**Kick-off: bag palletizing robot arm with fork gripper**

Our mill and cement customers still stack bags by hand at the end of the filling line. They want a floor-standing, four-axis arm that lifts each bag from below and lays it on the pallet. We plan 40 a year.

**Work**
- Rated bag 67 kg, usual bag 50 kg; up to 600 x 400 mm and 120 to 160 mm thick.
- 500 usual bags an hour.
- Tool axis 1.4 to 2.5 m from the robot's own axis, through 280°. Bags are laid lengthwise or crosswise.
- First layer on a pallet deck 150 mm above the floor; finished stacks up to 2.1 m.

**Site**
- Foot within 1.3 m square. Some sites have a wall 1.0 m behind the robot's axis, and use less of the swing.
- At most 1,200 kg with gripper, for the plant's fork truck.
- Abrasive dust, 5 to 40 °C. 400 V three-phase, air at 6 bar.

**Interfaces**
- Pick-up rollers are 40 mm in diameter at 75 mm pitch, with the gaps free to 100 mm below their tops.
- Tool flange to ISO 9409-1-125-6-M10, because some customers have other grippers.

**Safety**
- ISO 10218-1, inside a fence.
- If power, air or a drive element fails, a held bag stays gripped and sinks no more than 100 mm.

**Cost**
- Factory cost below €45,000 without the control cabinet.

**Shop and suppliers**
We have welding, sheet-metal, turning and milling departments, and a paint line. Our largest mill takes work 2.2 m long, 700 mm wide and 500 mm high. Foundries, forges, moulders, gear cutters, grinders, board assemblers and machine-element dealers are within a day's drive.

**Design reasoning**

**1. What the bag asks of the arm.** I budget 40 kg for the gripper, so the flange carries 107 kg, or 1.05 kN. I size the reach at 2.77 m, where this load alone tilts the waist with 1.05 x 2.77 = 2.9 kN m. At 500 bags an hour, a cycle lasts 7.2 s. Fast swings therefore load the arm as much as the weight does.

**2. Straight moves without a shoulder gearbox.**
- A serial arm needs a shoulder reducer that holds most of those 2.9 kN m and the arm all day, or a counterweight that swings toward the wall. Both cost money.
- A mast with a sliding arm needs over a metre of level guide and about two metres of upright guide, all in the dust.
- I choose a pantograph. The front boom's foot slides level and the rear boom's heel slides upright. With a 1,500 forearm on a 300 tail, and a 1,250 boom on a 250 heel, the tool moves 6 times the foot's stroke and 5 times the heel's.
- Strokes of 250 and 460 mm give 1,500 and 2,300 mm at the tool. Rails and screws stay short, and sit inside the housing.
- The price is that forces and play are multiplied too, so the main pivots get preloaded taper rollers.

**3. Two screws, two different jobs.** A level move does no work against the bag's weight, so the reach screw carries none of it. The lift screw carries 5 x 1.05 = 5.2 kN.
- Lift: 19 N m through a 2:1 belt and a 16 mm lead gives 2π x 38 / 0.016 = 14.9 kN, or 13.4 after losses. That leaves 8.2 kN for the arm's weight and acceleration.
- Reach: 9.5 N m gives 6.7 kN rated in the same way; 20 kN is the peak.
- Both screws are 40 x 16 and run at 1,500 rpm, or 400 mm/s. The tool moves at 2.4 m/s level and 2.0 m/s upright.

**4. A waist that cables can pass through.** A pinion on a toothed ring has backlash that grows with the reach. I use a plain preloaded slewing ring with a 400 raceway, and a hollow cycloidal reducer of ratio 59 behind a 2:1 belt. The motor's 15.9 N m become 15.9 x 2 x 59 = 1,880 N m, or 1,500 after losses, at 150°/s. Power, signal and air rise through a 54 bore tube in its middle.

**5. A frame taller than our mill.** The turret frame is 1.2 m high and the mill takes 500 mm. Portal milling outside would eat into the cost target. I weld the frame from sawn tube and cast its four rail beds in 1.5 mm of steel-filled epoxy against one ground jig. Its foot is bedded on the neck in the same way. At 40 a year, welded tube and plate also need no patterns.

**6. Booms that bend sideways.** The front boom is held only at its two pivots, so in its own plane it is mainly pushed and pulled. The waist bends it: 3,600 N m peak over 2.77 m is 1.3 kN at the tool, and 1.3 x 2.47 = 3.2 kN m at the feet. Each boom is therefore 200 wide, with two 6061 cheeks and a welded box of 8 mm 5052 webs between them. The cheeks are 25 mm thick where the box is welded in, and milled to 20 round the pivots. Aluminium keeps the swung mass down.

**7. A forearm from folded strip.** Gripper and bag bend it with 1.05 x 1.5 = 1.6 kN m at the elbow. A box 140 x 154 of 4 mm S355, less the holes for the boss, has a section modulus of about 103 cm³, so it sees 15 MPa from these alone. The waist bends it sideways with another 1.3 x 1.5 = 2.0 kN m; the welds round the boss must be worked out for fatigue under both before release. A 2 mm hat stiffens its back. Bearing seats are bored after welding.

**8. A level wrist without a fifth motor.** Two rods and an elbow plate form parallelograms that keep the flange level. That saves a drive at the place where mass costs most. The elbow plate is milled in one piece with its hub and rod bosses, since the rods' pull reverses in every swing. The wrist housing is sand-cast in A356: from solid it would start as a billet of about 50 kg. Its 0.75 kW motor and ratio of 64 give 140 N m at 280°/s.

**9. Tines between rollers.** Each of two hinged jaws has eight tines, 20 wide and at 75 pitch, which leaves 7.5 mm to the rollers on each side. They are 6 mm S355. An 80 x 50 cylinder gives 3,016 N on a 70.7 mm lever, or 213 N m a jaw. Two bars press the bag down with 147 N each, so that it doesn't slide or flap.

**10. When something breaks.**
- Each motor has a brake. Waist, reach and lift have a second one behind the belt, and a sensor that reads the large pulley's teeth. The lift's 60 N m hold 2π x 60 / 0.016 = 23.6 kN.
- Check valves in the jaw cylinders lock the air in.
- Polyurethane buffers end both slides. They take 1,000 J at either end of the reach and 1,520 J when lowering.

**11. Dust, grease and cables.** Pivot seals face outward, so old grease leaves under their lips. Motor and sensor cables start at a junction box on the turret. Those for the wrist and gripper run in a 42 mm conduit along the front rod.

**12. Bought parts.** Motors, reducers, ball screws, size 30 rails, bearings, belts, brakes, cylinders, valves and plugs come from dealers.

**Making**
- Sawn, plasma-cut or laser-cut S235, MAG-welded: pedestal and turret frame.
- Routed and milled 6061: turntable seat, cheeks, carriages, bearing blocks.
- Turned steel: sleeves, spacers, tool flange; the pivots' shafts are ground bright bar.
- Laser-cut and folded DC01: covers and panels.
- Top plate and seat, and each carriage with its bearing blocks and nut housing, are drilled and reamed together, and marked.

**Assembly**
1. Weld the pedestal; dowel and bolt on the seat.
2. Fit slewing ring, neck, ground shim and reducer.
3. Bed the turret frame; add the waist drive and cable tube.
4. Fit rails, screws, carriages, belts and brakes, then the junction box.
5. Set the front boom with its link, then the rear boom, then the forearm.
6. Hang the wrist; add the elbow plate and rods.
7. Build the gripper on the bench and hang it by eight screws.
8. Route cables and air; close covers and panels.

For service, each of the three belts lifts off its large pulley once its motor has slid 8 mm inward. To take out the lift's belt, its second brake comes out downward; for the waist's, the cables are first drawn out of their tube, and then the tube is lifted out. With the lift's belt and brake both off, nothing holds the arm, and its weight drives the lift carriage upward. The arm is therefore first run to its lowest height, with its jaws shut, where the carriage settles against the four buffers under the uprights' caps. Even the lift's whole 13.4 kN would put only 3.4 kN on each, a quarter of the 380 / 0.028 = 13.6 kN that it gives on average in a stop. If the belt has broken, a fork truck takes the arm's weight by a sling round the wrist before the second brake is released to lower it.

**Check against the brief**
- Rated bag 67 kg: not shown yet, even with the speed limits below. The arm's weight must be set against the 8.2 kN that the lift has left, and the welds of booms and forearm settled.
- Bag size: met; about 450 mm between the tines' upper ends, and about 90 to 190 mm under the press bars.
- 500 bags an hour: to be tested; I estimate 580, at 1,300 of the waist's 1,500 N m. The slower swings below add at most 90 / 66 - 90 / 150 = 0.8 s to a loaded quarter turn, which leaves 3,600 / (6.2 + 0.8) = 514; with turns beyond about 115° it could fall short, so the usual bag's own speed limits must be worked out.
- Reach: met, 1.27 to 2.77 m. Swing: met, 330°. Both ways of laying: met, the wrist turns 330°.
- Pallet deck and stack: met; the tool face travels from 453 to 2,753 mm, and the tines hang up to 442 mm below it as they open.
- Foot: met, 1.16 m square. Wall: met; the forearm's tail comes to about 0.76 m at the shortest reach and greatest height.
- Mass: 900 kg estimated. A sum of the single pieces comes nearer 1,040, which still meets 1,200; weigh the first machine.
- Dust and temperature: to be tested. Supplies: met, with 400 V servomotors and cylinders sized at 6 bar.
- Rollers: met; 7.5 mm free beside each tine, and in closing the tines dip 442 - 389 = 53 mm below the bag's underside, plus a little clearance, of the 100 allowed.
- Tool flange: met, with the screws, the dowel and an 80 mm recess in a flat face. On the floor of the 6 mm recess, the reducer's 8 mm screw heads would stand 2 mm out and keep other grippers from seating, so they are sunk 9 mm into it. Our own gripper's plate has a 5 mm high spigot that centres in the recess.
- ISO 10218-1: missed by the waist's end stop; the rest is to be assessed on the first machine.
- Held bag: to be tested; I estimate 70 mm of sinking after a belt breaks.
- Cost: not costed; parts and hours must be priced against the €45,000. The welded frame, epoxy beds, short rails and missing fifth drive serve it.

**Trade-offs and open points**
- At full reach the grip holds the rated bag up to 115°/s with the jaws opening outward (2.01² x 2.77 = 11.2 m/s², of 1.2 g held), and to 90°/s with their ends outward, where only friction holds it. That is too near to throwing the bag, so the controller keeps to 83 and 66°/s, where the grip holds twice the pull (1.45² x 2.77 = 5.8 m/s²). If the power fails, both waist brakes also drag the bag sideways, against friction alone when the jaws open outward. The second brake's 2,950 N m alone take about 5.9 of the 7.4 m/s² that friction holds. The sum with the motor's brake must be worked out, and the two set in turn if it is too much.
- Beyond 2.62 m the tool face must stay between about 680 and 2,480 mm, or the booms would meet.
- The waist's end stop takes 25 J. It ends a jog; only brakes and the monitored ramp end a swing. The standard asks the stop itself to do so with the rated bag at full speed, where the 2.8 kJ of a swing at 115°/s become 2.8 x (150 / 115)² = 4.8 kJ. Long-stroke dampers and a stronger pin and dog must be worked out, within the 50° of spare swing and soft enough for the booms.
- The booms' weld toes set the cheeks' thickness. At 20 mm they would see an estimated 28 of 33 MPa, and a crack would drop the arm, so I allow 24 MPa (33 / 1.35). At 25 mm, with the cheeks' middles 175 apart instead of 180, they see 28 x 20 / 25 x 180 / 175 = 23 MPa. That is too near the 24 to pass on an estimate: the strains must be measured, and the cheeks thickened again if they exceed it. This costs about 4 kg of swung mass.
- The housing's slot is open to a hand, so the fence is essential.
- Cut plate edges need dressing by hand before paint.

The model that follows still lacks the new dampers, pin and dog of the waist's end stop, and they hold up its release, as do the checks still open for the rated bag.

design.py (build123d, millimetres) builds the pieces and their assembly, and ends with product, the parts list, where each made piece names the folder of its shop programs. Its other words: bodies: what moves as one, the first standing still; joins: how the copies of a body hold; joints: a tree, each at 0 in the pose drawn; loops: pins that close a linkage; couples: gears, screws, belts and cables; cables: drawn only; order: each copy with the way it comes from, and how far; show: about six seconds of the product at work; stands: false if it is held, hung or bolted down; mounted: what a wall, door or bench holds; yearly: how many are made in a year; spec: the ratings, loads, sizes and flows of such a product; drives: what moves each axis; tools: tool points with their payload; unit: two parts of one bought reducer or screw; tolerances: datums, sizes and fits that matter, by piece. Part 1 of 6:

FILE: design.py
import math
from collections import defaultdict
from contextlib import contextmanager

from build123d import *


# Four-axis bag palletizer. Two ball screws move the feet of a pantograph: the front boom's foot slides level
# and sets the reach (x 6), the rear boom's heel slides upright and sets the height (x 5). The arm points to -y.


def polar(length, angle):
    return Vector(length * math.cos(math.radians(angle)), length * math.sin(math.radians(angle)))


def heading(line):
    return math.degrees(math.atan2(line.Y, line.X)) % 360


def grid(xs, ys):
    return [(x, y) for x in xs for y in ys]


def both(size):
    return (-size, size)


def row(pitch, count, middle=0):
    return [middle + (k - (count - 1) / 2) * pitch for k in range(count)]


def ring(circle, count, start=0):
    return [tuple(polar(circle / 2, start + 360 * k / count))[:2] for k in range(count)]


def shifted(points, by):
    return [(x + by[0], y + by[1]) for x, y in points]


# Metric screws: pitch, tap drill, clearance hole, counterbore, socket head diameter, hexagon key, spanner
PITCH = {3: 0.5, 4: 0.7, 5: 0.8, 6: 1, 8: 1.25, 10: 1.5, 12: 1.75, 16: 2}
CORE = {3: 2.5, 4: 3.3, 5: 4.2, 6: 5, 8: 6.8, 10: 8.5, 12: 10.2, 16: 14}
CLEAR = {3: 3.4, 4: 4.5, 5: 5.5, 6: 6.6, 8: 9, 10: 11, 12: 13.5, 16: 17.5}
SINK = {5: 10, 6: 11, 8: 15, 10: 18, 12: 20, 16: 26}
HEAD = {3: 5.5, 4: 7, 5: 8.5, 6: 10, 8: 13, 10: 16, 12: 18, 16: 24}
KEY = {3: 2.5, 4: 3, 5: 4, 6: 5, 8: 6, 10: 8, 12: 10, 16: 14}
SPANNER = {4: 7, 8: 13, 10: 16, 12: 18, 16: 24}
LEAD_IN, FIT, PRESS, WELD_PLAY = 0.5, 0.04, 0.04, 0.4  # chamfer of seats; play of a located fit; interference of a bearing's outer ring; play of a welded fit
DOWEL, DOWEL_LENGTH = 10, 24
THICK_WASHER, COUNTERSINK = {8: (8.4, 21, 4), 10: (10.5, 25, 4), 12: (13, 30, 6)}, 2.24  # DIN 7349; an ISO 10642 head, in diameters

# The linkage, as (y, z) in the arm's plane; angles run from +y toward +z
BOOM, BOOM_HEEL, FOREARM, FOREARM_TAIL = 1250, 250, 1500, 300
FOOT = Vector(-220, 1740)  # front boom on the reach carriage
HEEL = Vector(158, 1762)  # rear boom on the lift carriage
SPAN = (FOOT - HEEL).length
BOOM_ANGLE = heading(FOOT - HEEL) - math.degrees(math.acos((BOOM_HEEL**2 + SPAN**2 - FOREARM_TAIL**2) / (2 * BOOM_HEEL * SPAN)))
KNEE = HEEL + polar(BOOM_HEEL, BOOM_ANGLE)  # lower link on the rear boom
ARM_ANGLE = heading(KNEE - FOOT)
ELBOW = FOOT + polar(BOOM, BOOM_ANGLE)
TAIL = KNEE + polar(BOOM, BOOM_ANGLE)
WRIST = ELBOW - polar(FOREARM, ARM_ANGLE)
FRONT_CRANK, REAR_CRANK = polar(200, 138), polar(170, 44)  # levelling rods' pins from their pivots
WRIST_AHEAD = 150
REACH_IN, REACH_OUT, LIFT_DOWN, LIFT_UP = 165, 85, 205, 255  # carriage strokes: 1500 and 2300 at the tool
LIMIT_TRIP, OVERTRAVEL = 2, 3  # past each end: to the limit switch and to the buffers
CORNER_REACH, CORNER_LIFT = 60, (-160, 200)  # further out than this the lift keeps to these bounds, so that the booms stay 40 apart

# Pedestal
FLOOR_T, FLOOR_EDGE, FLOOR_RECESS, FLOOR_RAMP = 20, 580, 490, 40
FLOOR_TAB, FLOOR_FOOT, FLOOR_OPENING = 52, (360, 470), (790, 175)
ANCHOR_D, ANCHOR_ROW, ANCHOR_PITCH = 24, 535, 415  # M20 anchors
PEDESTAL_TOP, TOP_T, TOP_HALF, TOP_CORNER = 795, 24, 425, 105
TOP_OPENING, TOP_BAYS = (540, 100), (690, 390, 30)  # under the seat, with a bay between each pair of its screws
PANEL_T, PANEL_FACE, PANEL_HALF, PANEL_FLANGE, PANEL_GAP = 1.5, 403, 297, 36, 4  # to its inner face
SHEET_R = 2
POST_W, POST_D, POST_WALL, TUBE_WALL, LIGHT_WALL, TUBE_R = 140, 50, 4, 5, 4, 8
POST_FACE = (PANEL_FACE + PANEL_HALF) / math.sqrt(2)
POST_H = PEDESTAL_TOP - TOP_T - FLOOR_T
PANEL_SCREWS = grid(both(54), row(325, 3))  # on a post's face
GUSSET_T, GUSSET_H, GUSSET_BASE, GUSSET_TIP, GUSSET_AT = 10, 250, 105, 18, 23
INLET_AT, INLET_CUT, INLET_SCREWS = [(-90, -170), (20, -170)], (36, 112), grid(both(16), both(65))  # Han 24 B bulkheads
AIR_INLET_AT, AIR_INLET_D = (120, -170), 20
PEDESTAL_EARTH, TURRET_EARTH, LUG_T, LUG_L, LUG_BARREL = (110, 365), (150, 215), 1, 26.5, 6.7  # M6 earth points
TRUNK_BAR, TRUNK_Z, TRUNK_ANGLE = (30, 8), 350, -45  # from post to post, for the clamp of the cables that twist
TRUNK_CLAMP, TRUNK_BORES, TRUNK_SCREWS = (100, 40, 34), [(19, 22), (-5, 14), (-23, 10)], grid(both(40), [0])  # each bore's place and size

# Waist
SEAT_W, SEAT_R, SEAT_T, SEAT_RING_D, SEAT_H = 700, 120, 45, 570, 57
SEAT_TOP, SEAT_REGISTER = PEDESTAL_TOP + SEAT_H, 3  # the boss's rim centres the slewing ring
SEAT_POCKET = (230, 390, 38)
SEAT_BOLTS = grid(both(300), both(225)) + grid(both(225), both(300))
SEAT_DOWELS = [(-262, -262), (262, 262)]
SLEW_OD, SLEW_RACE, SLEW_ID, SLEW_OUTER_H, SLEW_LIFT, SLEW_H = 490, 400, 310, 35, 5, 45
SLEW_OUTER_BOLTS, SLEW_INNER_BOLTS = ring(455, 24, 7.5), ring(350, 20, 9)
FLAG_T, FLAG_SPACER = 3, (13, 22, 10)
ZERO_FLAG = dict(bolts=SLEW_OUTER_BOLTS[21:23], radii=(217, 257), angles=(-49, -11))
LIMIT_FLAG = dict(bolts=SLEW_OUTER_BOLTS[11:13], radii=(202, 240), angles=(166, 194))  # its switch meets it 1 degree past either end of the range
WAIST_SWITCHES, WAIST_LEAD = [(249, 90), (209, 69)], 62  # radius and angle of the zero and the limit switch, and how far beside each its lead goes up
# The welded turret frame is too large for the mill. Its foot and its rail beds are cast true in steel-filled epoxy, against the neck and a ground jig
BEDDING = 1.5
STOP_AT, STOP_BLOCK, STOP_SCREWS = (315, 120), (50, 150, 20), [(0, -55), (0, 55)]
STOP_PIN, STOP_COLLAR, STOP_RING_D = (28, 32), (32, 3), 45
STOP_SUNK = 15  # the pin is fitted through its block and into the seat
DOG_Y, DOG = -345, (70, 40, 88)
DOG_RIB = (10, 45)  # over the dog, from sill to sill
TURRET_Z, TURRET_T, TURRET_HALF, TURRET_Y = 958, 15, 323, (-473, 513)
TURRET_TOP, TURRET_HOISTING = TURRET_Z + TURRET_T, grid(both(150), [-420])  # M8
CYCLO_SHIM, TURRET_BORE = 1.6, SLEW_ID + 1  # the shim is ground to the gap measured under the reducer's flange
NECK_D, NECK_H, NECK_PILOT = 390, TURRET_Z - BEDDING - SEAT_TOP - SLEW_H, (5, BEDDING + TURRET_T - CYCLO_SHIM)
CYCLO_D, CYCLO_FLANGE, CYCLO_FLANGE_T, CYCLO_OUT_D, CYCLO_PILOT, CYCLO_IN, CYCLO_BORE = 256, 306, 20, 220, 100, 80, 64
CYCLO_H = TURRET_TOP - SEAT_TOP  # output face to the case's flange
CYCLO_TOP = CYCLO_H + CYCLO_FLANGE_T + 10
CYCLO_CASE_BOLTS, CYCLO_OUT_BOLTS, CYCLO_RATIO = ring(282, 12, 15), ring(180, 12, 15), 59
CABLE_TUBE_D, CABLE_TUBE_WALL, CABLE_TUBE_L, TUBE_FLANGE, TUBE_SCREWS = 60, 3, 275, (100, 6), ring(82, 3, 30)
BUSH_WALL, BUSH_L, BUSH_LIP = 2.5, 12, 3  # edge bushes for cables

# Belt drives, all alike: HTD 8M, 28 to 56 teeth. Heights run from the motor's flange along its shaft
BELT_PITCH, BELT_TEETH, BELT_W, BELT_BACK, BELT_LAND, BELT_TOOTH = 8, 100, 30, 1.55, 0.69, 3.1
SMALL_TEETH, LARGE_TEETH, PULLEY_AT, PULLEY_W, PULLEY_FLANGE = 28, 56, 49, 38, 2
SMALL_R, LARGE_R = (teeth * BELT_PITCH / (2 * math.pi) for teeth in (SMALL_TEETH, LARGE_TEETH))
BELT_SPARE = BELT_PITCH * BELT_TEETH - math.pi * (SMALL_R + LARGE_R)
BELT_CENTRES = (BELT_SPARE + math.sqrt(BELT_SPARE**2 - 8 * (LARGE_R - SMALL_R) ** 2)) / 4
BELT_SLANT = math.degrees(math.asin((LARGE_R - SMALL_R) / BELT_CENTRES))
SMALL_HUB, LARGE_HUB, DECK_T = 24, 14, 20
BELT_SLACKEN, BELT_TIGHTEN = 8, 2  # a motor's travel; 5.4 inward lifts the belt's teeth over those of the large pulley, which has no flanges
JACK, JACK_SCREWS, JACK_GAP, JACK_L = (16, 50, 20), grid([0], both(16)), 10, 35  # the block whose screw pushes a motor outward
BELT_SENSOR, BELT_SENSOR_AT, BELT_SENSOR_FOOT, BELT_SENSOR_SCREWS = (24, 28, 58), 102, (50, 36, 4), grid([26], both(10))  # inside each belt, reading the large pulley's teeth
# Servomotors: flange, length, pilot, shaft, shaft length, bolt circle, screw, plugs from the rear end
SERVO_3KW = dict(square=130, length=240, pilot=110, shaft=24, reach=65, circle=145, screw=8, plugs=(25, 75))
SERVO_5KW = dict(SERVO_3KW, length=265)
SERVO_6KW = dict(square=180, length=290, pilot=114.3, shaft=35, reach=80, circle=200, screw=12, plugs=(25, 75))
SERVO_WRIST = dict(square=70, length=180, pilot=60, shaft=14, reach=30, circle=80, screw=5, plugs=(15, 52))
SOCKET_D, SOCKET_H, SOCKET_BASE, PLUG_L, POWER_NUT, SIGNAL_NUT = 23, 10, 6, 42, 28, 26  # M23 connectors: power and signal shells don't mate
SMALL_SOCKET_D, SMALL_PLUG_L, SENSOR_NUT, BRAKE_NUT = 12, 36, 15, 16  # M12 connectors for 24 V: A-coded for sensors and valves, L-coded for brakes
# Ball screws with their nuts (DIN 69051) and flanged 60 degree support bearings (ZKLF 30100)
LIFT_SCREW = dict(d=40, lead=16, journal=30, end=25, end_at=171, nut=63, flange=93, nut_l=80, flange_t=14, circle=78, support=100, support_l=38, bolts=ring(80, 8, 22.5), bolt=8, way=56)
REACH_SCREW, TAIL_JOURNAL = dict(LIFT_SCREW, end_at=101), 25
NUT_ANGLES, SUPPORT_SUNK, LOCK_NUT_H = row(30, 4) + row(30, 4, 180), 3, 16
FLOATING, FLOATING_PILOT, FLOATING_SCREWS = (98, 79, 14), (63, 10), ring(80, 4, 45)  # FF25 floating support
# Second brakes, behind the belts: 60, 32 and 50 N m
LIFT_BRAKE = dict(d=165, h=66, disc=120, bore=LIFT_SCREW["end"], bolts=ring(145, 3, 90), bolt=8)
REACH_BRAKE = dict(d=148, h=55, disc=110, bore=TAIL_JOURNAL, bolts=ring(132, 3, 30), bolt=6)
WAIST_BRAKE = dict(d=190, h=40, disc=150, bore=CYCLO_IN, bolts=ring(172, 3, 8), bolt=6)
BRAKE_HUB, BRAKE_HUB_WALL = (6, 40), 10.5
BRAKE_PLATE, BRAKE_PLATE_SCREWS, BRAKE_WAY = (215, 10), ring(195, 4, 45), 170  # it comes out downward, to change the belt

# Turret frame
FRAME_X, FRAME_TUBE, UPRIGHT_D, BRACE = 250, 60, 80, 40
RAIL_W, RAIL_H, RAIL_PITCH, RAIL_SINK, RUNNER_H, RUNNER, RUNNER_GAP = 28, 26, 80, 12, 45, (97, 60), 6  # size 30 profile rail
RUNNER_SCREWS, REACH_RAIL_HOLES, LIFT_RAIL_HOLES, RAIL_END = grid(both(20), both(20)), 7, 11, 25
RAIL_SEAT, RAIL_SEAT_H, RAIL_SHOULDER = (35, 20), 16, 6
BLOCK_AXIS, CARRIAGE_T, LIFT_T, CARRIAGE_HALF = 105, 25, 40, 295
REACH_BUFFER, LIFT_BUFFER, BUFFER_STUD, BUFFER_PAIR = (65, 65), (50, 85), 20, (-50, 12)  # each gives a third of its length; the lift has a pair under each cap
BUFFER_PAD = (60, 64, 10)  # on an upright's thin wall
BUFFER_GUSSET, BUFFER_GUSSET_TIP, BUFFER_GUSSET_IN = (118, 80, 8), 25, 5  # lapped on both sides of an upright, and of its cap or shelf
REACH_PLATE_Z = FOOT.Y - BLOCK_AXIS - CARRIAGE_T
LIFT_PLATE_Y = HEEL.X + BLOCK_AXIS
BEAM_TOP = REACH_PLATE_Z - RUNNER_H - RAIL_SEAT_H
UPRIGHT_REAR = LIFT_PLATE_Y - RUNNER_H - RAIL_SEAT_H
UPRIGHT_FRONT, SILL_TOP = UPRIGHT_REAR - UPRIGHT_D, TURRET_TOP + FRAME_TUBE
FRAME_FRONT, SILL_REAR, BRACE_RUN = -438, 505, 410
FRAME_TOP, CAP_T, CAP_HEAD, CAP_Y, EYE_Y = 2167, 30, 54, (112, 307), 235
REACH_RAIL_Y, LIFT_RAIL_Z, REACH_RUNNERS, LIFT_RUNNERS = (FRAME_FRONT + UPRIGHT_FRONT) / 2, 1660, (-50, 90), (-20, 180)
REACH_FRONT, REACH_REAR = -103, 147
STRIKER, STRIKER_SCREWS, STRIKER_DOWEL = (60, 65), (-5, 45), 20  # the bars on the reach carriage that meet its buffers
STRIKER_FRONT = FRAME_FRONT + REACH_BUFFER[1] + OVERTRAVEL - (FOOT.X - REACH_OUT)
STRIKER_REAR = UPRIGHT_FRONT - BUFFER_PAD[2] - REACH_BUFFER[1] - OVERTRAVEL - (FOOT.X + REACH_IN)
LIFT_TOP = FRAME_TOP - CAP_T - LIFT_BUFFER[1] - OVERTRAVEL - (HEEL.Y + LIFT_DOWN)
LIFT_BOTTOM, LIFT_NOTCH, REACH_NOTCH = 240, (115, 25), (212, 95)
SHELF, SHELF_TOP = (FRAME_TUBE, CAP_Y[1] - UPRIGHT_REAR, 30), HEEL.Y - LIFT_UP - LIFT_BOTTOM - OVERTRAVEL - LIFT_BUFFER[1]
BUFFER_Y, BUFFER_Z = CAP_Y[1] - CAP_HEAD / 2, REACH_PLATE_Z + CARRIAGE_T + 36
CROSS_BAR, CROSS_BAR_Y, PACKER, REACH_SCREW_Z = (20, 40), 48, (30, 40, 20), BEAM_TOP - 32
CROSS_BAR_TOP, TAIL_PLATE_Y, TAIL_PLATE_T, TAIL_PLATE_EAR = BEAM_TOP - FRAME_TUBE - PACKER[2], CROSS_BAR_Y + CROSS_BAR[0] / 2, 12, 15
TAIL_PLATE_SCREWS = grid(both(58), [REACH_SCREW_Z - CROSS_BAR_TOP + CROSS_BAR[1] / 2])
FRONT_PLATE_HALF, FRONT_PLATE_BAND, FRONT_PLATE_EAR, FRONT_PLATE_ROOT, FRONT_PLATE_TONGUE, FRONT_PLATE_LEG = FRAME_X + FRAME_TUBE / 2, (-60, 88), (215, 188), 165, 88, -227
# Ribs on the front plate: one over the pulley, which is shallow where the conduit passes; one behind the belt; and one down each ear and post, for the buffers
RIB_T, RIB_HALF, LOWER_RIB = 10, 260, 25
UPPER_RIB = [(RIB_HALF, 0), (RIB_HALF, 40), (160, 40), (90, 80)]
EAR_RIB = [(0, FRONT_PLATE_LEG + 10), (12, FRONT_PLATE_LEG + 10), (85, -25), (85, 50), (20, FRONT_PLATE_EAR[1] - 5), (0, FRONT_PLATE_EAR[1] - 5)]
NUT_HOUSING, NUT_HOUSING_END, NUT_HOUSING_WAIST, NUT_HOUSING_BELOW = (430, 90), 40, 65, 52
NUT_HOUSING_BOLTS, NUT_HOUSING_DOWELS = grid(both(50), both(31)), grid(both(100), [0])
NUT_HOUSING_SCREWS = grid(both(150), both(31)) + grid(both(200), [0])  # sunk, under the grease lines and the blocks
LIFT_SCREW_Y, LIFT_SCREW_TOP, NUT_BRACKET, NUT_BRACKET_Z, NUT_BRACKET_END, NUT_BRACKET_TAPER = 400, 1935, (250, 80), 120, 52, 25
NUT_BRACKET_SCREWS, NUT_BRACKET_DOWELS = grid(row(64, 4), both(26)), grid(both(64), [0])
DECK_Z, DECK_POST_D, DECK_SHIM = 1135, 28, 2  # the shims are peeled until a deck is square to its rails or its reducer
WAIST_MOTOR_ANGLE, WAIST_POSTS = 128, [(-185, 85), (-10, 210), (180, 95), (-145, -145)]
WAIST_DECK = [(-145, -145, 25), (180, 95, 25), (-50, 238, 20), (-190, 238, 20), (-190, 85, 20)]
LIFT_DECK_Y, LIFT_POSTS = (305, 498), grid(both(115), (325, 478))
SENSOR_SCREWS, SENSOR_TIP = [(0, 0), (0, -20)], 79  # 2 from the carriages; each slide has a switch past each end, and those at the corners' bounds also mark its zero
SENSOR_BRACKET, SENSOR_CLAMP, SENSOR_END, SENSOR_Z = (24, 68, 3), (24, 10, 18), 38, 9  # the bracket ends short of the runners, and the switch stands off their sides
REACH_SENSORS = [FOOT.X - out + REACH_FRONT - LIMIT_TRIP for out in (CORNER_REACH, REACH_OUT)] + [FOOT.X + REACH_IN + REACH_REAR + LIMIT_TRIP]
LIFT_SENSORS = [HEEL.Y - up - LIFT_BOTTOM - LIMIT_TRIP for up in (CORNER_LIFT[1], LIFT_UP)] + [HEEL.Y + down + LIFT_TOP + LIMIT_TRIP for down in (-CORNER_LIFT[0], LIFT_DOWN)]
BOX, BOX_AT, BOX_WALL, BOX_LID = (180, 170, 100), (228, 402), 3, 8  # junction box
BOX_FEET, BOX_LID_SCREWS = grid(both(70), both(52)), grid(both(82), both(77))
LID_SOCKETS = dict(zip(("waist power", "waist feedback", "lift power", "reach power", "reach feedback", "lift feedback", "wrist power", "wrist feedback"), grid(row(58, 3), row(54, 3))))
SIDE_SOCKETS = dict(zip(("waist switches", "valves", "reach corner", "jaw switches", "reach limits", "wrist zero", "lift limits", "lift corners"), grid(row(38, 4), (31, 69))))
REAR_SOCKETS = dict(zip(("lift brake", "lift belt", "waist brake", "waist belt", "reach belt", "reach brake"), grid(row(50, 3), (31, 69))))
GLAND_L, BOX_GLANDS = 28, [(-38, 64, 22, 46), (-68, 28, 14, 29)]  # place on the front wall, cable and spanner size: M40 and M25
BOARD, BOARD_T, BOARD_Z, BOARD_SCREWS = (144, 80), 1.6, 14, grid(both(67), both(35))

# Covers, to their inner faces
COVER_T, COVER_X, FACET, COVER_SEAM, COVER_PARTING, FOLD_RELIEF = 1.5, 408, 80, 0.08, 1, 5
COVER_FRONT, COVER_REAR, COVER_BOTTOM, COVER_KNEE = -558, 598, 960, 1626
COVER_SIDE = [(COVER_FRONT + FACET, COVER_BOTTOM + FACET), (COVER_REAR - FACET, COVER_BOTTOM + FACET), (COVER_REAR - FACET, FRAME_TOP - FACET),
              (COVER_FRONT + FRAME_TOP - COVER_KNEE, FRAME_TOP - FACET), (COVER_FRONT + FACET, COVER_KNEE)]
MITRE = FACET * math.tan(math.radians(22.5))
SLOT_RIGHT, SLOT_LEFT, SLOT_Z, NOTCH, PEEP, PEEP_AT = 215, 162, 1605, (117, 1467), (40, 25), (198, 1623)
COVER_SCREW_Z, STANDOFF = 1510, (14, 100)
REAR_NOTCH = (110, 75)
LAP, LAP_SCREW, LAP_FRONT_Z, LAP_REAR_Z = (44, 40, 5), 10, (1100, 1580), (1250, 2000)
PLATE_AT, NAME_PLATE, DOUBLER, DOUBLER_W = (20, 1268), (870, 162, 1.5), (984, 348, 1.5), 24
NAME_RIVETS = grid(row(240, 4), both(62)) + grid(both(420), [0])
DOUBLER_RIVETS = grid(row(240, 5), both(162)) + grid(both(480), [0])
RIVET_D, RIVET_HOLE = 4, 4.1

# Booms and pivots
CHEEK_X, CHEEK_T, CHEEK_R, BOOM_HALF, BOOM_BOX, WEB_T = 100, 20, 80, 92, (305, 960), 8
CHEEK_HOLES, CHEEK_HOLE_D = (245, 1000), 14
CHEEK_WELD_T, CHEEK_WELD = 25, (160, 1090)  # a cheek is thicker between these places, for the weld toes of its box
CHEEK_HEEL_R = 74  # it clears the waist's motor in an overrun
CHEEK_POCKET, CHEEK_POCKET_R = (525, 140, 19), 20  # inside the box, and clear of its ends
WEB_BEVEL = 7  # on a web's long edges; the seam fills it
DATUM, DATUM_AT, DATUM_SCREWS = (70, 40, 3), 355, both(20)  # the plate on the rear boom's edge, from which the arm's zero is gauged
SHAFT_D, BEARING_D, BEARING_T, CUP_T, SEAL_D, SEAL_T = 40, 68, 19, 14.5, 50, 8  # 32008 taper rollers
CUP_SEAT, BALL_SEAT = BEARING_D - PRESS, BEARING_D - PRESS / 2  # a ball bearing has less play to lose
BOSS_HALF, BOSS_SHOULDER, BOSS_BORE, BOSS_D, LINK_HUB_D, LINK_BAR = 75, 45, 60, 88, 125, (70, 12, 40)
HUB_COLLAR, DUST_RING, DUST_RING_SCREWS = (119, 50), (154, 14), ring(138, 8, 22.5)  # a link hub's ends, and the rings that run round them at the foot
# In the field's outer corners a buffer on the link's foot hub meets a plate in the rear boom, squarely, before the cheeks can touch
BOOM_BUFFER, BOOM_BUFFER_ANGLE, SADDLE, SADDLE_TOP = (80, 120), 50, (80, 60), 90
BOOM_STOP, BOOM_STOP_AT = (120, 25), (232, 19)  # its face, from the knee
CONE_SPACER_D, CONE_SPACER_LAND, SHIM = 48, 20, (50, 1)
SLEEVE_D, SLEEVE_T, SLEEVE_SPIGOT, SLEEVE_SCREWS = 120, 10, 70, ring(102, 8, 22.5)
CAP_D, CAP_SUNK, CAP_HUB, CAP_H = 85, 3, 65, 10
GREASE_BORE, GREASE_HOLE, GREASE_HOLE_AT = 8, 5, 20  # from a shaft's end to the room between its bearings
PIVOT_END, SHAFT_SHORT, SHAFT_TAP = CHEEK_X - CAP_SUNK, 0.2, 28
BLOCK_X, BLOCK_T, BLOCK_R, BLOCK_BASE, BLOCK_SEAT, BLOCK_BORE = 175, 30, 65, 160, 20, 62
BLOCK_SCREWS, BLOCK_DOWELS, HEEL_BLOCK_R, NIPPLE_ANGLE, NIPPLE_Z = both(58), both(28), 48, 140, 23
HORN_R, HORN_PIN_D, HORN_PIN_HEAD, HORN_SPACER_D, HORN_SPACER_NOSE = 22, 25, (34, 4), 36, 4
END_COVER, END_COVER_DOME, END_COVER_ROOM, END_COVER_PILOT, END_COVER_SCREWS = (94, 4), (66, 9), (24, 6.5), 1.2, ring(80, 4)
RETAINER_D, RETAINER_T, RETAINER_SCREWS, SPACER_D = 122, 10, ring(98, 4, 45), 64
SPACER_GRUB, SPACER_GRUB_ANGLE = 42, 180
WASHER_D, WASHER_T = 60, 8

# Grease nipple, DIN 71412 A
GREASE_NIPPLE_D = 6  # thread, major diameter
GREASE_NIPPLE_DEEP = 5.5  # length of the thread
GREASE_NIPPLE_AF = 7  # hexagon, across flats
GREASE_NIPPLE_BODY = 3  # height of the hexagon
GREASE_NIPPLE_ANGLE = 0  # the head's lean from the thread's axis
GREASE_NIPPLE_Z = 3  # height at which the head's axis leaves the thread's
GREASE_NIPPLE_OUT = 0  # along the head's axis to its foot
GREASE_NIPPLE_HEAD = 6.5  # diameter of the head's bead, which the coupler grips

# Forearm; x runs from the elbow toward the tail
ARM_HALF, ARM_T, ARM_R, NOSE_R, NOSE_TAPER = 70, 4, 77, 60, 1300
ARM_HOLES, ARM_HOLE_D = grid(row(300, 4, -780), [15]), 22
ROOF_T, ROOF_HALF, ROOF = 2, 68, [(285, ARM_R), (90, 179), (-108, 179), (-1170, 101), (-1230, ARM_R)]

# Levelling
PLATE_X, PLATE_T, PLATE_HUB_R, PLATE_EAR_R, PLATE_RIM, PLATE_FILLET = 160, 20, 54, 25, 22, 3
HUB_X, HUB_D, BALL_T, HUB_END = 106, 86, 15, 173  # two 6008 ball bearings
FRONT_ROD_X, REAR_ROD_X, ROD_D, ROD_WALL, ROD_BOSS_D, ROD_BOSS_HOLE, BOSS_CHAMFER = 93, 135, 32, 3, 42, 14, 1
ROD_COLLAR = (40, 4)  # of the steel pin on which a rod end's ball is clamped
ROD_PIN_SPIGOT, ROD_PIN_THREAD = (22, 8), 21
EYE_W, EYE_BALL_W, EYE_D, EYE_BALL, EYE_L, EYE_SHANK, EYE_NUT = 15, 21, 42, 28.6, 66, 28, 38  # M16 rod end
ROD_BOSSES = [((crank.X, crank.Y), ROD_BOSS_D, PLATE_X - x - EYE_BALL_W / 2 - ROD_COLLAR[1]) for crank, x in ((REAR_CRANK, REAR_ROD_X), (FRONT_CRANK, FRONT_ROD_X))]
PLATE_BOSSES = [((0, 0), HUB_D, PLATE_X - HUB_X)] + ROD_BOSSES  # place, diameter and height on the elbow plate's inner face
THIN_NUT, PLUG_COLLAR, PLUG_SPIGOT, LONG_PLUG = 8, 10, 35, (28, 130)
KNUCKLE_X, KNUCKLE_T, KNUCKLE_HALF, KNUCKLE_NOSE, KNUCKLE_TOP, KNUCKLE_SCREWS = 106, 24, 40, 48, 118, (78, 98)
KNUCKLE_BEARING, KNUCKLE_SEAT, KNUCKLE_BORE, PIN_SUNK, PIN_HEAD = (25, 52, 15), 7, 44, 3, 5  # 6205
BRIDGE_T, BRIDGE_LEG, BRIDGE_LOW, BRIDGE_CUT, ROD_HEAD = 6, 52, 22, (-85, 35), (60, 40, 35)
KNUCKLE_END_SCREWS = both(10)  # they take the rod's pull straight into the knuckles
CONDUIT_D, GUIDE_D, CLAMP_W, CLAMP_T, CLAMP_BOSS, CLAMP_NUT, TIE_D, TUBE_TIE_D, TIE_W = 42, 50, 18, 2.5, 10, 6.8, 18, 15.5, 12
CONDUIT_CLAMPS = [(545, 131), (778, 131), (1040, 71)]  # along the front rod, and out from it
CONDUIT_GUIDE, WRIST_CLAMP_Z, WRIST_CLAMP_OUT = (185, 1485, 67), -25, 48

# Wrist, from its pivot
WRIST_HALF, WRIST_INNER, WRIST_BASE, WRIST_FLOOR, WRIST_FLOOR_END, WRIST_RIM, DRAFT = 104, 79, -72, -48, 58, 16, 1.1
WRIST_EAR_R, WRIST_BOSS_D, WRIST_BOSS_Z, WRIST_FILLET, WRIST_GAP = 38, 168, -120, 4, 56
WRIST_HOLE = (-165, 78)
PLANET_D, PLANET_FLANGE, PLANET_FLANGE_T, PLANET_SCREWS, PLANET_TOP, PLANET_RATIO = 110, 145, 10, ring(133, 8, 22.5), 154, 64
PLANET_OUT_D, PLANET_OUT_H, PLANET_OUT_SCREWS, PLANET_PILOT = 80, 8, ring(60, 6, 30), 40
SWITCH, SWITCH_AT, SWITCH_SCREWS, SWITCH_NOSE = (22, 46, 24), (91, -85), [(0, -15), (0, 15)], (12, 32)  # 2 over the flange's rim
FLANGE_D, FLANGE_H, FLANGE_RIM, FLANGE_RECESS, FLANGE_SINK, FLANGE_BORE = 160, 24, (250, 2, 4), (80, 6), 9, 25  # the reducer's screws are sunk in the recess's floor
FLANGE_SCREWS, FLANGE_DOWEL = ring(125, 6, 30), (62.5, 0)  # the bolt circle of ISO 9409-1-125-6-M10

# Gripper, from the tool flange; y runs across the bag
GRIP_SPIGOT = (60, 5)  # bore and height; it centres in the flange's recess
GRIP_PLATE, GRIP_BEAM, GRIP_PLATE_SCREWS = (230, 330, 12), (16, 580, 55), (*both(115), *both(155))
CROSS_PLATE, CROSS_PLATE_Y, CROSS_PLATE_SCREWS = (244, 80, GRIP_PLATE[2]), 210, (195, 235)
GRIP_BEAM_X, GRIP_BEAM_Z = (GRIP_PLATE[0] - GRIP_BEAM[0]) / 2, -GRIP_PLATE[2] - GRIP_BEAM[2] / 2
BEAM_HOLES, HANGER_SCREWS, HANGER_SLOT = grid(row(40, 4, 195), both(14)), grid((175, 215), both(14)), 20
BEAM_SPARES, HANGER_SPARES = grid((-10, 10, 60), [-14]), grid([135], both(14)) + [(128, -42)]  # M6 and M8, for other fittings
JAW_Y, JAW_Z, JAW_SHAFT_D, JAW_ARM_X, JAW_ARM_T, JAW_PIN = 207, -133, 25, 140, 20, 8
HANGER_T, HANGER_Y, HANGER_LOW, HANGER_BORE = 15, (92, 236), -152, 40
UCFL, UCFL_BOLTS, UCFL_T, UCFL_HUB, UCFL_RING = (130, 68), both(49.5), 14, 27, (34, 36)  # UCFL205
JAW_LEAN, JAW_BARS, JAW_BAR, JAW_LEG, JAW_HUB_R = 6, (94, 184), (560, 20, 12), (28, 28, 198), 28  # bars and leg along the leaning jaw
JAW_BEVEL = [Vector(sum(JAW_LEG[:2]), JAW_PIN), Vector(sum(JAW_LEG[:2]) - 16, JAW_HUB_R + 4)]  # a swing arm's upper corner, with a spare M8 thread
TINES, TINE_W, TINE_T, TINE_R, TINE_KNEE, TINE_TOE, TINE_DROOP = row(75, 8), 20, 6, 48, 258, 160, 8
CYLINDER_X, CYLINDER_E, CYLINDER_L, CYLINDER_BORE, CYLINDER_STROKE, CYLINDER_CAP, CYLINDER_ROD = 49, 93, 178, 80, 50, 44, 25  # ISO 15552
CYLINDER_REAR, CYLINDER_PINS, CYLINDER_EYE, SHOULDER = 36, 397, (50, 25), (20, 40)  # MP6 rear eye and ISO 8139 rod eye M20x1.5; ISO 7379 pins
CHECK_THREAD, CHECK_VALVE, CHECK_INLET_Z = (16.66, 9, 1.337), (22, 38), 16  # G3/8
LEVER, LEVER_T, LEVER_TIP_R, FORK_GAP, FORK_DEPTH = 75, SHOULDER[1], 19, CYLINDER_EYE[1] + 0.2, 29
LEVER_TIP = polar(LEVER, 90 - math.degrees(math.asin(CYLINDER_STROKE / 2 / LEVER)))
LEVER_X = CYLINDER_X + LEVER_T / 2  # the forks' outer face
ANCHOR, ANCHOR_PIN, ANCHOR_SCREWS = (LEVER_T, 70, 96), 19, (59, 84)
PRESS_AT, PRESS_Z, PRESS_L, PRESS_D, PRESS_STROKE, PRESS_NOSE = (155, 128), -146, 184, 30, 100, (22, 22)  # ISO 6432
PRESS_FOOT, PRESS_FOOT_T, PRESS_FOOT_SCREWS = (66, 43, 36), 4, grid(both(24), [22])
PRESS_BAR, PRESS_BAR_Z, PRESS_ROD = (540, 50, 10), -298, (10, 128, 22)
PRESS_PITCH, PRESS_NUT, COUPLING, COUPLING_H, COUPLING_SCREWS = 1.25, 5, (46, 20, 6), 19, grid(both(16), [0])
VALVE_SHELF, VALVE_SHELF_T, VALVE_SHELF_LIP, SHELF_SCREWS = ((-230, 115), (-300, -170)), 3, 15, grid(both(85), (-222, -182))
VALVES, VALVES_AT, VALVES_SCREWS = (90, 90, 52), (-180, -248), grid(both(35), [30])
REGULATOR, REGULATOR_AT, REGULATOR_SCREWS = (70, 30, 22), (0, -28), [(-30, 9), (30, -9)]  # on the press valve's outlets
IO_BOX, IO_BOX_AT, IO_BOX_SCREWS = (64, 60, 40), (-52, -262), grid(both(40), [0])
LEAD_HOLE, LEAD_AT = 20, (15, -270)  # for the reed switches' leads
SPLITTER, SPLITTER_SCREWS, SPLITTER_Z, PORT_H = (70, 24, 18), grid(both(12), [0]), 12, 14
GREASE, GREASE_AT, GREASE_SCREWS, GREASE_WAY = (58, 24, 18), (-139, -90), grid(both(23), [0]), (-139, 62, 22)  # on the reach carriage

LOW, HIGH = (Align.CENTER, Align.CENTER, Align.MIN), (Align.CENTER, Align.CENTER, Align.MAX)
UP, DOWN, RIGHT, LEFT, REAR, FRONT = (0, 0, 1), (0, 0, -1), (1, 0, 0), (-1, 0, 0), (0, 1, 0), (0, -1, 0)


def facing(point, way, x_way=None):
    """A place at a point with its z along way."""
    return Location(Plane(point, x_dir=x_way or (RIGHT if abs(Vector(way).X) < 0.01 else Vector(UP).cross(Vector(way))), z_dir=way))


def over(z, points):
    """Places on a face that looks up."""
    return [Location((x, y, z)) for x, y in points]


def under(z, points):
    """Places on a face that looks down."""
    return [facing((x, y, z), DOWN) for x, y in points]


def drill(places, d, depth):
    with Locations(*places):
        Cylinder(d / 2, depth, align=HIGH, mode=Mode.SUBTRACT)


def tap(places, size, depth):
    """A blind thread with its tap drill's run-on."""
    drill(places, size, depth)
    drill(places, CORE[size], depth + 3 * PITCH[size])


def counterbore(places, size, through, sink):
    drill(places, CLEAR[size], through)
    drill(places, SINK[size], sink)


def countersink(places, size, through):
    drill(places, CLEAR[size], through)
    with Locations(*places):
        Cone(size / 2, COUNTERSINK * size / 2, (COUNTERSINK - 1) * size / 2, align=HIGH, mode=Mode.SUBTRACT)


def seat(places, d, depth):
    """A bore with a lead-in."""
    drill(places, d, depth)
    with Locations(*places):
        Cone(d / 2, d / 2 + LEAD_IN, LEAD_IN, align=HIGH, mode=Mode.SUBTRACT)


def turned(*corners):
    """Half section through corners (diameter, z) or (diameter, z, chamfer), to revolve about z."""
    with BuildSketch() as half:
        Polygon(*[(c[0] / 2, c[1]) for c in corners], align=None)
        for d, z, *broken in corners:
            if broken:
                chamfer(half.vertices().sort_by_distance((d / 2, z, 0))[0], broken[0])
    return Plane.XZ * half.sketch


def lobes(*circles):
    """The outline drawn taut round circles (x, y, radius), taken anticlockwise; radius 0 is a corner."""
    leaves = []
    for (x0, y0, r0), (x1, y1, r1) in zip(circles, circles[1:] + circles[:1]):
        line = Vector(x1 - x0, y1 - y0)
        leaves.append(heading(line) - math.degrees(math.acos((r0 - r1) / line.length)))
    with BuildSketch() as outline:
        with BuildLine():
            for k, (x, y, r) in enumerate(circles):
                x1, y1, r1 = circles[(k + 1) % len(circles)]
                if r:
                    CenterArc((x, y), r, leaves[k - 1], (leaves[k] - leaves[k - 1]) % 360)
                Line(Vector(x, y) + polar(r, leaves[k]), Vector(x1, y1) + polar(r1, leaves[k]))
        make_face()
    return outline.sketch


def bent(points, thickness, radius):
    """Section of a strip whose inner face follows the points and turns left at each."""
    inner = [Vector(p) for p in points]
    outs = [polar(1, heading(b - a) - 90) for a, b in zip(inner, inner[1:])]
    outer = [p + (a + b) * thickness / (1 + a.dot(b)) for p, a, b in zip(inner, outs[:1] + outs, outs + outs[-1:])]
    with BuildSketch() as section:
        Polygon(*outer, *inner[::-1], align=None)
        for corners, r in ((inner, radius), (outer, radius + thickness)):
            fillet([section.vertices().sort_by_distance(p)[0] for p in corners[1:-1]], r)
    return section.sketch


def box_tube(w, h, wall=TUBE_WALL):
    with BuildSketch() as section:
        RectangleRounded(w, h, TUBE_R)
        RectangleRounded(w - 2 * wall, h - 2 * wall, TUBE_R - wall, mode=Mode.SUBTRACT)
    return section.sketch


def mirrored(half):
    """A closed outline from its right half."""
    return half + [(-x, y) for x, y in half[::-1]]


def motor_screws(motor):
    return ring(motor["circle"], 4, 45)


def nut_screws(screw):
    return [tuple(polar(screw["circle"] / 2, a))[:2] for a in NUT_ANGLES]


def jack_place(motor, at, angle):
    """Beside the flange of the motor at that point; x is the way that the jack's screw pushes."""
    return Pos(*at) * Rot(0, 0, angle) * Pos(-motor["square"] / 2 - JACK_GAP - JACK[0] / 2, 0)


def jack_holes(motor, at, angle):
    return [tuple((jack_place(motor, at, angle) * Pos(*p)).position)[:2] for p in JACK_SCREWS]


def motor_slots(motor, angle, axis=(0, 0)):
    """The pilot and screw holes of a motor at that angle from the axis which it drives, drawn out along the belt."""
    travel = BELT_SLACKEN + BELT_TIGHTEN
    with BuildSketch() as slots:
        with Locations(Vector(axis) + polar(BELT_CENTRES + BELT_TIGHTEN - travel / 2, angle)):
            SlotCenterToCenter(travel, round(motor["pilot"]) + 1, rotation=angle)
            with Locations(*motor_screws(motor)):
                SlotCenterToCenter(travel, CLEAR[motor["screw"]], rotation=angle)
    return slots.sketch


def belt_sensor_holes(angle, axis=(0, 0)):
    return [tuple((Pos(*axis) * Rot(0, 0, angle) * Pos(BELT_SENSOR_AT + x, y)).position)[:2] for x, y in BELT_SENSOR_SCREWS]


def waist_switch_places(z):
    """On a face that looks down; y is the way that each switch's lead leaves."""
    return [Rot(0, 0, angle) * facing((radius, 0, z), DOWN) for radius, angle in WAIST_SWITCHES]


def support_seat(place, screw):
    """The recess, way and threads for a ball screw's support bearing."""
    seat([place], screw["support"], SUPPORT_SUNK)
    drill([place], screw["way"], DECK_T)
    drill([place * p for p in over(0, screw["bolts"])], screw["bolt"], DECK_T)


# Pedestal and waist


def make_floor_plate():
    half = [(FLOOR_TAB, FLOOR_EDGE), (FLOOR_TAB + FLOOR_RAMP, FLOOR_RECESS), (FLOOR_FOOT[0] - FLOOR_RAMP, FLOOR_RECESS), (FLOOR_FOOT[0], FLOOR_EDGE), (FLOOR_FOOT[1], FLOOR_EDGE)]
    edge = [(x, -y) for x, y in [(-x, y) for x, y in half[::-1]] + half]
    with BuildPart() as plate:
        with BuildSketch():
            Polygon(*[Vector(p).rotate(Axis.Z, turn) for turn in range(0, 360, 90) for p in edge], align=None)
        extrude(amount=FLOOR_T)
        with BuildSketch() as opening:
            Rectangle(FLOOR_OPENING[0], FLOOR_OPENING[0])
            chamfer(opening.vertices(), FLOOR_OPENING[1])
            fillet(opening.vertices(), 2 * FLOOR_T)
        extrude(amount=FLOOR_T, mode=Mode.SUBTRACT)
        drill(over(FLOOR_T, grid(row(ANCHOR_PITCH, 3), both(ANCHOR_ROW)) + grid(both(ANCHOR_ROW), row(ANCHOR_PITCH, 3))), ANCHOR_D, FLOOR_T)
    return plate.part


def make_pedestal_post():
    with BuildPart() as post:
        extrude(box_tube(POST_W, POST_D, POST_WALL), POST_H / 2, both=True)
        drill([facing((x, -POST_D / 2, z), FRONT) for x, z in PANEL_SCREWS], 6, POST_WALL)
    return post.part


def make_gusset():
    with BuildPart() as gusset:
        with BuildSketch():
            Polygon((0, 0), (GUSSET_BASE, 0), (GUSSET_BASE, GUSSET_T), (GUSSET_TIP, GUSSET_H), (0, GUSSET_H), align=None)
        extrude(amount=GUSSET_T)
    return gusset.part


def make_top_plate():
    with BuildPart() as plate:
        with BuildSketch() as outline:
            Rectangle(2 * TOP_HALF, 2 * TOP_HALF)
            chamfer(outline.vertices(), TOP_CORNER)
            RectangleRounded(TOP_OPENING[0], TOP_OPENING[0], TOP_OPENING[1], mode=Mode.SUBTRACT)
            for turn in (0, 90):
                RectangleRounded(*TOP_BAYS, rotation=turn, mode=Mode.SUBTRACT)
        extrude(amount=TOP_T)
        drill(over(TOP_T, SEAT_BOLTS), 16, TOP_T)
        drill(over(TOP_T, SEAT_DOWELS), DOWEL, TOP_T)
        drill(over(TOP_T, [PEDESTAL_EARTH]), 6, TOP_T)
    return plate.part


def make_trunk_bar():
    with BuildPart() as bar:
        Box(2 * (POST_FACE - POST_D), *TRUNK_BAR, align=HIGH)
        drill(over(0, TRUNK_SCREWS), 6, TRUNK_BAR[1])
    return bar.part


def post_screws(turn, side):
    """The screws in one flange of a panel, on the post at that turn from the front."""
    return [Rot(0, 0, turn) * facing((x, -POST_FACE - PANEL_T, z), FRONT) for x, z in PANEL_SCREWS if x * side > 0]


def make_panel(inlets=False):
    tip = Vector(PANEL_HALF, -PANEL_FACE) + polar(PANEL_FLANGE, 45)
    with BuildPart() as panel:
        extrude(bent([(-tip.X, tip.Y), (-PANEL_HALF, -PANEL_FACE), (PANEL_HALF, -PANEL_FACE), tip], PANEL_T, SHEET_R), POST_H / 2 - PANEL_GAP, both=True)
        drill(post_screws(45, -1) + post_screws(-45, 1), CLEAR[6], PANEL_T)
        if inlets:
            with BuildSketch(Plane.XZ.offset(PANEL_FACE)):
                with Locations(*INLET_AT):
                    RectangleRounded(*INLET_CUT, 3)
                    with Locations(*INLET_SCREWS):
                        Circle(CLEAR[4] / 2)
                with Locations(AIR_INLET_AT):
                    Circle(AIR_INLET_D / 2 + 0.25)
            extrude(amount=PANEL_T, mode=Mode.SUBTRACT)
    return panel.part


def make_inlet_panel():
    return make_panel(inlets=True)


def make_turntable_seat():
    with BuildPart() as plate:
        with BuildSketch():
            RectangleRounded(SEAT_W, SEAT_W, SEAT_R)
        extrude(amount=SEAT_T)
        Cylinder(SEAT_RING_D / 2, SEAT_H + SEAT_REGISTER, align=LOW)
        seat(over(SEAT_H + SEAT_REGISTER, [(0, 0)]), SLEW_OD + 2 * FIT, SEAT_REGISTER)
        with BuildSketch(Plane.XY.offset(SEAT_H)):
            Circle(SEAT_POCKET[1] / 2)
            Circle(SEAT_POCKET[0] / 2, mode=Mode.SUBTRACT)
        extrude(amount=-SEAT_POCKET[2], mode=Mode.SUBTRACT)
        seat(over(SEAT_H, [(0, 0)]), CYCLO_PILOT, SEAT_H)
        counterbore(over(SEAT_T, SEAT_BOLTS), 16, SEAT_T, 17)
        tap(over(SEAT_H, SLEW_OUTER_BOLTS), 12, 28)
        drill(over(SEAT_H, CYCLO_OUT_BOLTS), CLEAR[12], SEAT_H)
        drill(over(SEAT_T, SEAT_DOWELS), DOWEL, SEAT_T)
        tap(over(SEAT_T, shifted(STOP_SCREWS, STOP_AT)), 12, 24)
        seat(over(SEAT_T, [STOP_AT]), STOP_PIN[0], STOP_SUNK)
        drill(over(SEAT_T, [STOP_AT]), 16, SEAT_T)
    return plate.part


def make_stop_block():
    with BuildPart() as block:
        Box(*STOP_BLOCK, align=LOW)
        drill(over(STOP_BLOCK[2], STOP_SCREWS), CLEAR[12], STOP_BLOCK[2])
        seat(over(STOP_BLOCK[2], [(0, 0)]), STOP_PIN[0], STOP_BLOCK[2])
    return block.part


def make_stop_pin():
    """z = 0 is the top of its block."""
    (d, length), (collar, thick), low = STOP_PIN, STOP_COLLAR, -STOP_BLOCK[2] - STOP_SUNK
    with BuildPart() as pin:
        revolve(turned((CLEAR[16], low), (d - FIT, low, LEAD_IN), (d - FIT, length - thick), (collar, length - thick), (collar, length, LEAD_IN), (CLEAR[16], length)), Axis.Z)
    return pin.part

def make_neck():
    low, top, pilot = -NECK_PILOT[0], NECK_H + NECK_PILOT[1], SLEW_ID - 2 * FIT
    with BuildPart() as neck:
        revolve(turned((CYCLO_D, low, 1), (pilot, low, 1), (pilot, 0), (NECK_D, 0, 1), (NECK_D, NECK_H, 1), (pilot, NECK_H), (pilot, top, 1), (CYCLO_D, top, 1)), Axis.Z)
        drill(over(NECK_H, SLEW_INNER_BOLTS), CLEAR[12], NECK_H)
        tap(over(top, CYCLO_CASE_BOLTS), 10, 24)
    return neck.part


def bolted_ring(bore, d, thick, bolts, hole):
    with BuildPart() as flat:
        Cylinder(d / 2, thick, align=HIGH)
        drill(over(0, [(0, 0)]), bore, thick)
        drill(over(0, bolts), hole, thick)
    return flat.part


def make_reducer_shim():
    return bolted_ring(CYCLO_D + 1, CYCLO_FLANGE, CYCLO_SHIM, CYCLO_CASE_BOLTS, CLEAR[10])


def make_turret_bedding():
    return bolted_ring(SLEW_ID, NECK_D - 2, BEDDING, SLEW_INNER_BOLTS, CLEAR[12])


def waist_flag(bolts, radii, angles):
    start, end = angles
    with BuildPart() as flag:
        with BuildSketch() as outline:
            with BuildLine():
                for r, angle in zip(radii, angles):
                    CenterArc((0, 0), r, start, end - start)
                    Line(*[polar(edge, angle) for edge in radii])
            make_face()
            fillet(outline.vertices(), 4)
        extrude(amount=FLAG_T, dir=UP)
        drill(over(FLAG_T, bolts), CLEAR[12], FLAG_T)
    return flag.part


def make_zero_flag():
    return waist_flag(**ZERO_FLAG)


def make_limit_flag():
    return waist_flag(**LIMIT_FLAG)


def make_waist_dog():
    with BuildPart() as dog:
        Box(*DOG, align=HIGH)
    return dog.part


# Turret frame and drives


def make_turret_plate():
    with BuildPart() as plate:
        with BuildSketch():
            with Locations((0, sum(TURRET_Y) / 2)):
                RectangleRounded(2 * TURRET_HALF, TURRET_Y[1] - TURRET_Y[0], 10)
        extrude(amount=TURRET_T)
        seat(under(0, [(0, 0)]), TURRET_BORE, TURRET_T)
        drill(over(TURRET_T, SLEW_INNER_BOLTS), CLEAR[12], TURRET_T)
        drill(over(TURRET_T, [(0, LIFT_SCREW_Y)]), BRAKE_WAY, TURRET_T)
        drill(over(TURRET_T, TURRET_HOISTING + shifted(BRAKE_PLATE_SCREWS, (0, LIFT_SCREW_Y))), 8, TURRET_T)
        drill(over(TURRET_T, [TURRET_EARTH]), 6, TURRET_T)
        drill([switch * Pos(0, WAIST_LEAD) for switch in waist_switch_places(0)], LEAD_HOLE, TURRET_T)
        tap([switch * spot for switch in waist_switch_places(0) for spot in over(0, SWITCH_SCREWS)], 4, 8)
    return plate.part


def make_dog_rib():
    with BuildPart() as rib:
        Box(2 * FRAME_X - FRAME_TUBE, *DOG_RIB, align=LOW)
    return rib.part


def make_brake_plate():
    d, thick = BRAKE_PLATE
    with BuildPart() as plate:
        Cylinder(d / 2, thick, align=HIGH)
        drill(over(0, LIFT_BRAKE["bolts"]), LIFT_BRAKE["bolt"], thick)
        drill(over(0, BRAKE_PLATE_SCREWS), CLEAR[8], thick)
    return plate.part


def make_sill():
    with BuildPart() as sill:
        extrude(box_tube(FRAME_TUBE, FRAME_TUBE), SILL_REAR - FRAME_FRONT)
    return sill.part


def make_front_post():
    length = BEAM_TOP - FRAME_TUBE - SILL_TOP
    with BuildPart() as post:
        extrude(box_tube(FRAME_TUBE, FRAME_TUBE, LIGHT_WALL), length)
        drill([facing((0, FRAME_TUBE / 2, length / 2), REAR)], 5, LIGHT_WALL)  # vent
    return post.part


def make_beam():
    with BuildPart() as beam:
        extrude(box_tube(FRAME_TUBE, FRAME_TUBE), UPRIGHT_FRONT - FRAME_FRONT)
        for side in both(1):  # the switches' screws, on either side
            drill([facing((side * FRAME_TUBE / 2, y - 20 + FRAME_TUBE / 2, UPRIGHT_FRONT - at), (side, 0, 0)) for at in REACH_SENSORS for _, y in SENSOR_SCREWS], 5, TUBE_WALL)
    return beam.part


def make_upright():
    with BuildPart() as upright:
        extrude(box_tube(FRAME_TUBE, UPRIGHT_D), FRAME_TOP - CAP_T - SILL_TOP)
        drill([facing((0, -UPRIGHT_D / 2, BUFFER_Z - SILL_TOP), FRONT)], CLEAR[12], TUBE_WALL)
        for side in both(1):
            drill([facing((side * FRAME_TUBE / 2, y - 20 + UPRIGHT_D / 2, at - SILL_TOP), (side, 0, 0)) for at in LIFT_SENSORS for _, y in SENSOR_SCREWS], 5, TUBE_WALL)
    return upright.part


def make_brace():
    half = BRACE_RUN / math.sqrt(2)
    with BuildPart() as brace:
        extrude(box_tube(BRACE, BRACE, LIGHT_WALL), half + BRACE, both=True)
        for end in both(1):
            split(bisect_by=Plane((0, 0, end * half), z_dir=(1, 0, end)), keep=Keep.BOTTOM)
        drill([facing((0, BRACE / 2, 0), REAR)], CLEAR[8], BRACE)  # vent, and the seat of the conduit's clamp
    return brace.part


def rail_length(holes):
    return (holes - 1) * RAIL_PITCH + 2 * RAIL_END


def rail_holes(holes):
    return grid(row(RAIL_PITCH, holes), [0])


def rail_seat(holes, length):
    """The rail lies on z = 0, against a shoulder, with the bedding between."""
    with BuildPart() as bar:
        with Locations((0, -RAIL_W / 2 - RAIL_SHOULDER, -RAIL_SEAT_H)):
            Box(length, *RAIL_SEAT, align=(Align.CENTER, Align.MIN, Align.MIN))
        with Locations((0, -RAIL_W / 2 - BEDDING, -BEDDING)):
            Box(length, *RAIL_SEAT, align=(Align.CENTER, Align.MIN, Align.MIN), mode=Mode.SUBTRACT)
        drill(over(0, rail_holes(holes)), 8, RAIL_SEAT_H)
    return bar.part


def make_reach_rail_seat():
    """As long as its beam, and welded at both ends."""
    return rail_seat(REACH_RAIL_HOLES, UPRIGHT_FRONT - FRAME_FRONT)


def make_lift_rail_seat():
    return rail_seat(LIFT_RAIL_HOLES, rail_length(LIFT_RAIL_HOLES))


def make_rail_bedding(holes):
    side, top = -RAIL_W / 2, RAIL_SEAT[1] - RAIL_SEAT_H
    with BuildPart() as resin:
        with BuildSketch(Plane.YZ):
            Polygon((side - BEDDING, -BEDDING), (-side, -BEDDING), (-side, 0), (side, 0), (side, top), (side - BEDDING, top), align=None)
        extrude(amount=rail_length(holes) / 2, both=True)
        drill(over(0, rail_holes(holes)), CLEAR[8], BEDDING)
    return resin.part


def make_upright_cap():
    """The right one; the left is turned over."""
    stem, neck, (inner, outer) = FRAME_TUBE / 2, CAP_Y[1] - CAP_HEAD, BUFFER_PAIR
    with BuildPart() as cap:
        with BuildSketch() as outline:
            Polygon((stem, CAP_Y[0]), (stem, neck), *grid([outer + CAP_HEAD / 2], (neck, CAP_Y[1])), *grid([inner - CAP_HEAD / 2], (CAP_Y[1], neck)), (-stem, neck), (-stem, CAP_Y[0]), align=None)
            fillet(outline.vertices(), 4)
        extrude(amount=CAP_T / 2, both=True)
        drill(over(CAP_T / 2, [(0, EYE_Y)]), 16, CAP_T)
        drill(over(CAP_T / 2, grid(BUFFER_PAIR, [BUFFER_Y])), 10, CAP_T)
    return cap.part


def make_buffer_shelf():
    with BuildPart() as shelf:
        Box(*SHELF, align=(Align.CENTER, Align.MIN, Align.MAX))
        drill(over(0, [(0, BUFFER_Y - UPRIGHT_REAR)]), 10, SHELF[2])
    return shelf.part


def make_buffer_gusset():
    """x runs rearward from the upright's front corner, y down."""
    length, deep, thick = BUFFER_GUSSET
    with BuildPart() as gusset:
        with BuildSketch():
            Polygon((0, 0), (length, 0), (length, BUFFER_GUSSET_TIP), (UPRIGHT_D, deep), (0, deep), align=None)
        extrude(amount=thick / 2, both=True)
    return gusset.part


def make_buffer_pad():
    with BuildPart() as pad:
        Box(*BUFFER_PAD, align=LOW)
        drill(over(BUFFER_PAD[2], [(0, 0)]), 10, BUFFER_PAD[2])
    return pad.part


def make_front_plate():
    low, high, foot = *FRONT_PLATE_BAND, -round(BELT_CENTRES) - FRONT_PLATE_TONGUE
    studs = grid(both(FRAME_X), [COVER_SCREW_Z - REACH_SCREW_Z]) + [(CONDUIT_GUIDE[0], CONDUIT_GUIDE[1] - REACH_SCREW_Z)]
    with BuildPart() as plate:
        with BuildSketch() as outline:
            leg = [(FRONT_PLATE_HALF - FRAME_TUBE, low), *grid((FRONT_PLATE_HALF - FRAME_TUBE, FRONT_PLATE_HALF), [FRONT_PLATE_LEG])]
            Polygon(*mirrored([(FRONT_PLATE_TONGUE, foot), (FRONT_PLATE_TONGUE, low), *leg, (FRONT_PLATE_HALF, FRONT_PLATE_EAR[1]), FRONT_PLATE_EAR, (FRONT_PLATE_ROOT, high)]), align=None)
            fillet(outline.vertices(), 10)
        extrude(amount=DECK_T)
        extrude(motor_slots(SERVO_3KW, 270), DECK_T, mode=Mode.SUBTRACT)
        support_seat(facing((0, 0, 0), DOWN), REACH_SCREW)
        drill(under(0, jack_holes(SERVO_3KW, (0, -BELT_CENTRES), 270)), 6, DECK_T)
        drill(under(0, belt_sensor_holes(270)), 5, DECK_T)
        drill(under(0, studs), 8, DECK_T)
        drill(under(0, grid(both(FRAME_X), [BUFFER_Z - REACH_SCREW_Z])), 10, DECK_T)
    return plate.part


def make_upper_rib():
    with BuildPart() as rib:
        with BuildSketch():
            Polygon(*mirrored(UPPER_RIB), align=None)
        extrude(amount=RIB_T)
    return rib.part


def make_lower_rib():
    with BuildPart() as rib:
        Box(2 * RIB_HALF, LOWER_RIB, RIB_T, align=(Align.CENTER, Align.MIN, Align.MIN))
    return rib.part


def make_ear_rib():
    with BuildPart() as rib:
        with BuildSketch():
            Polygon(*EAR_RIB, align=None)
        extrude(amount=RIB_T / 2, both=True)
    return rib.part


def make_cross_bar():
    with BuildPart() as bar:
        Box(2 * FRAME_X + FRAME_TUBE, *CROSS_BAR, align=HIGH)
        drill([facing((x, CROSS_BAR[0] / 2, -CROSS_BAR[1] / 2), REAR) for x, _ in TAIL_PLATE_SCREWS], 10, CROSS_BAR[0])
    return bar.part
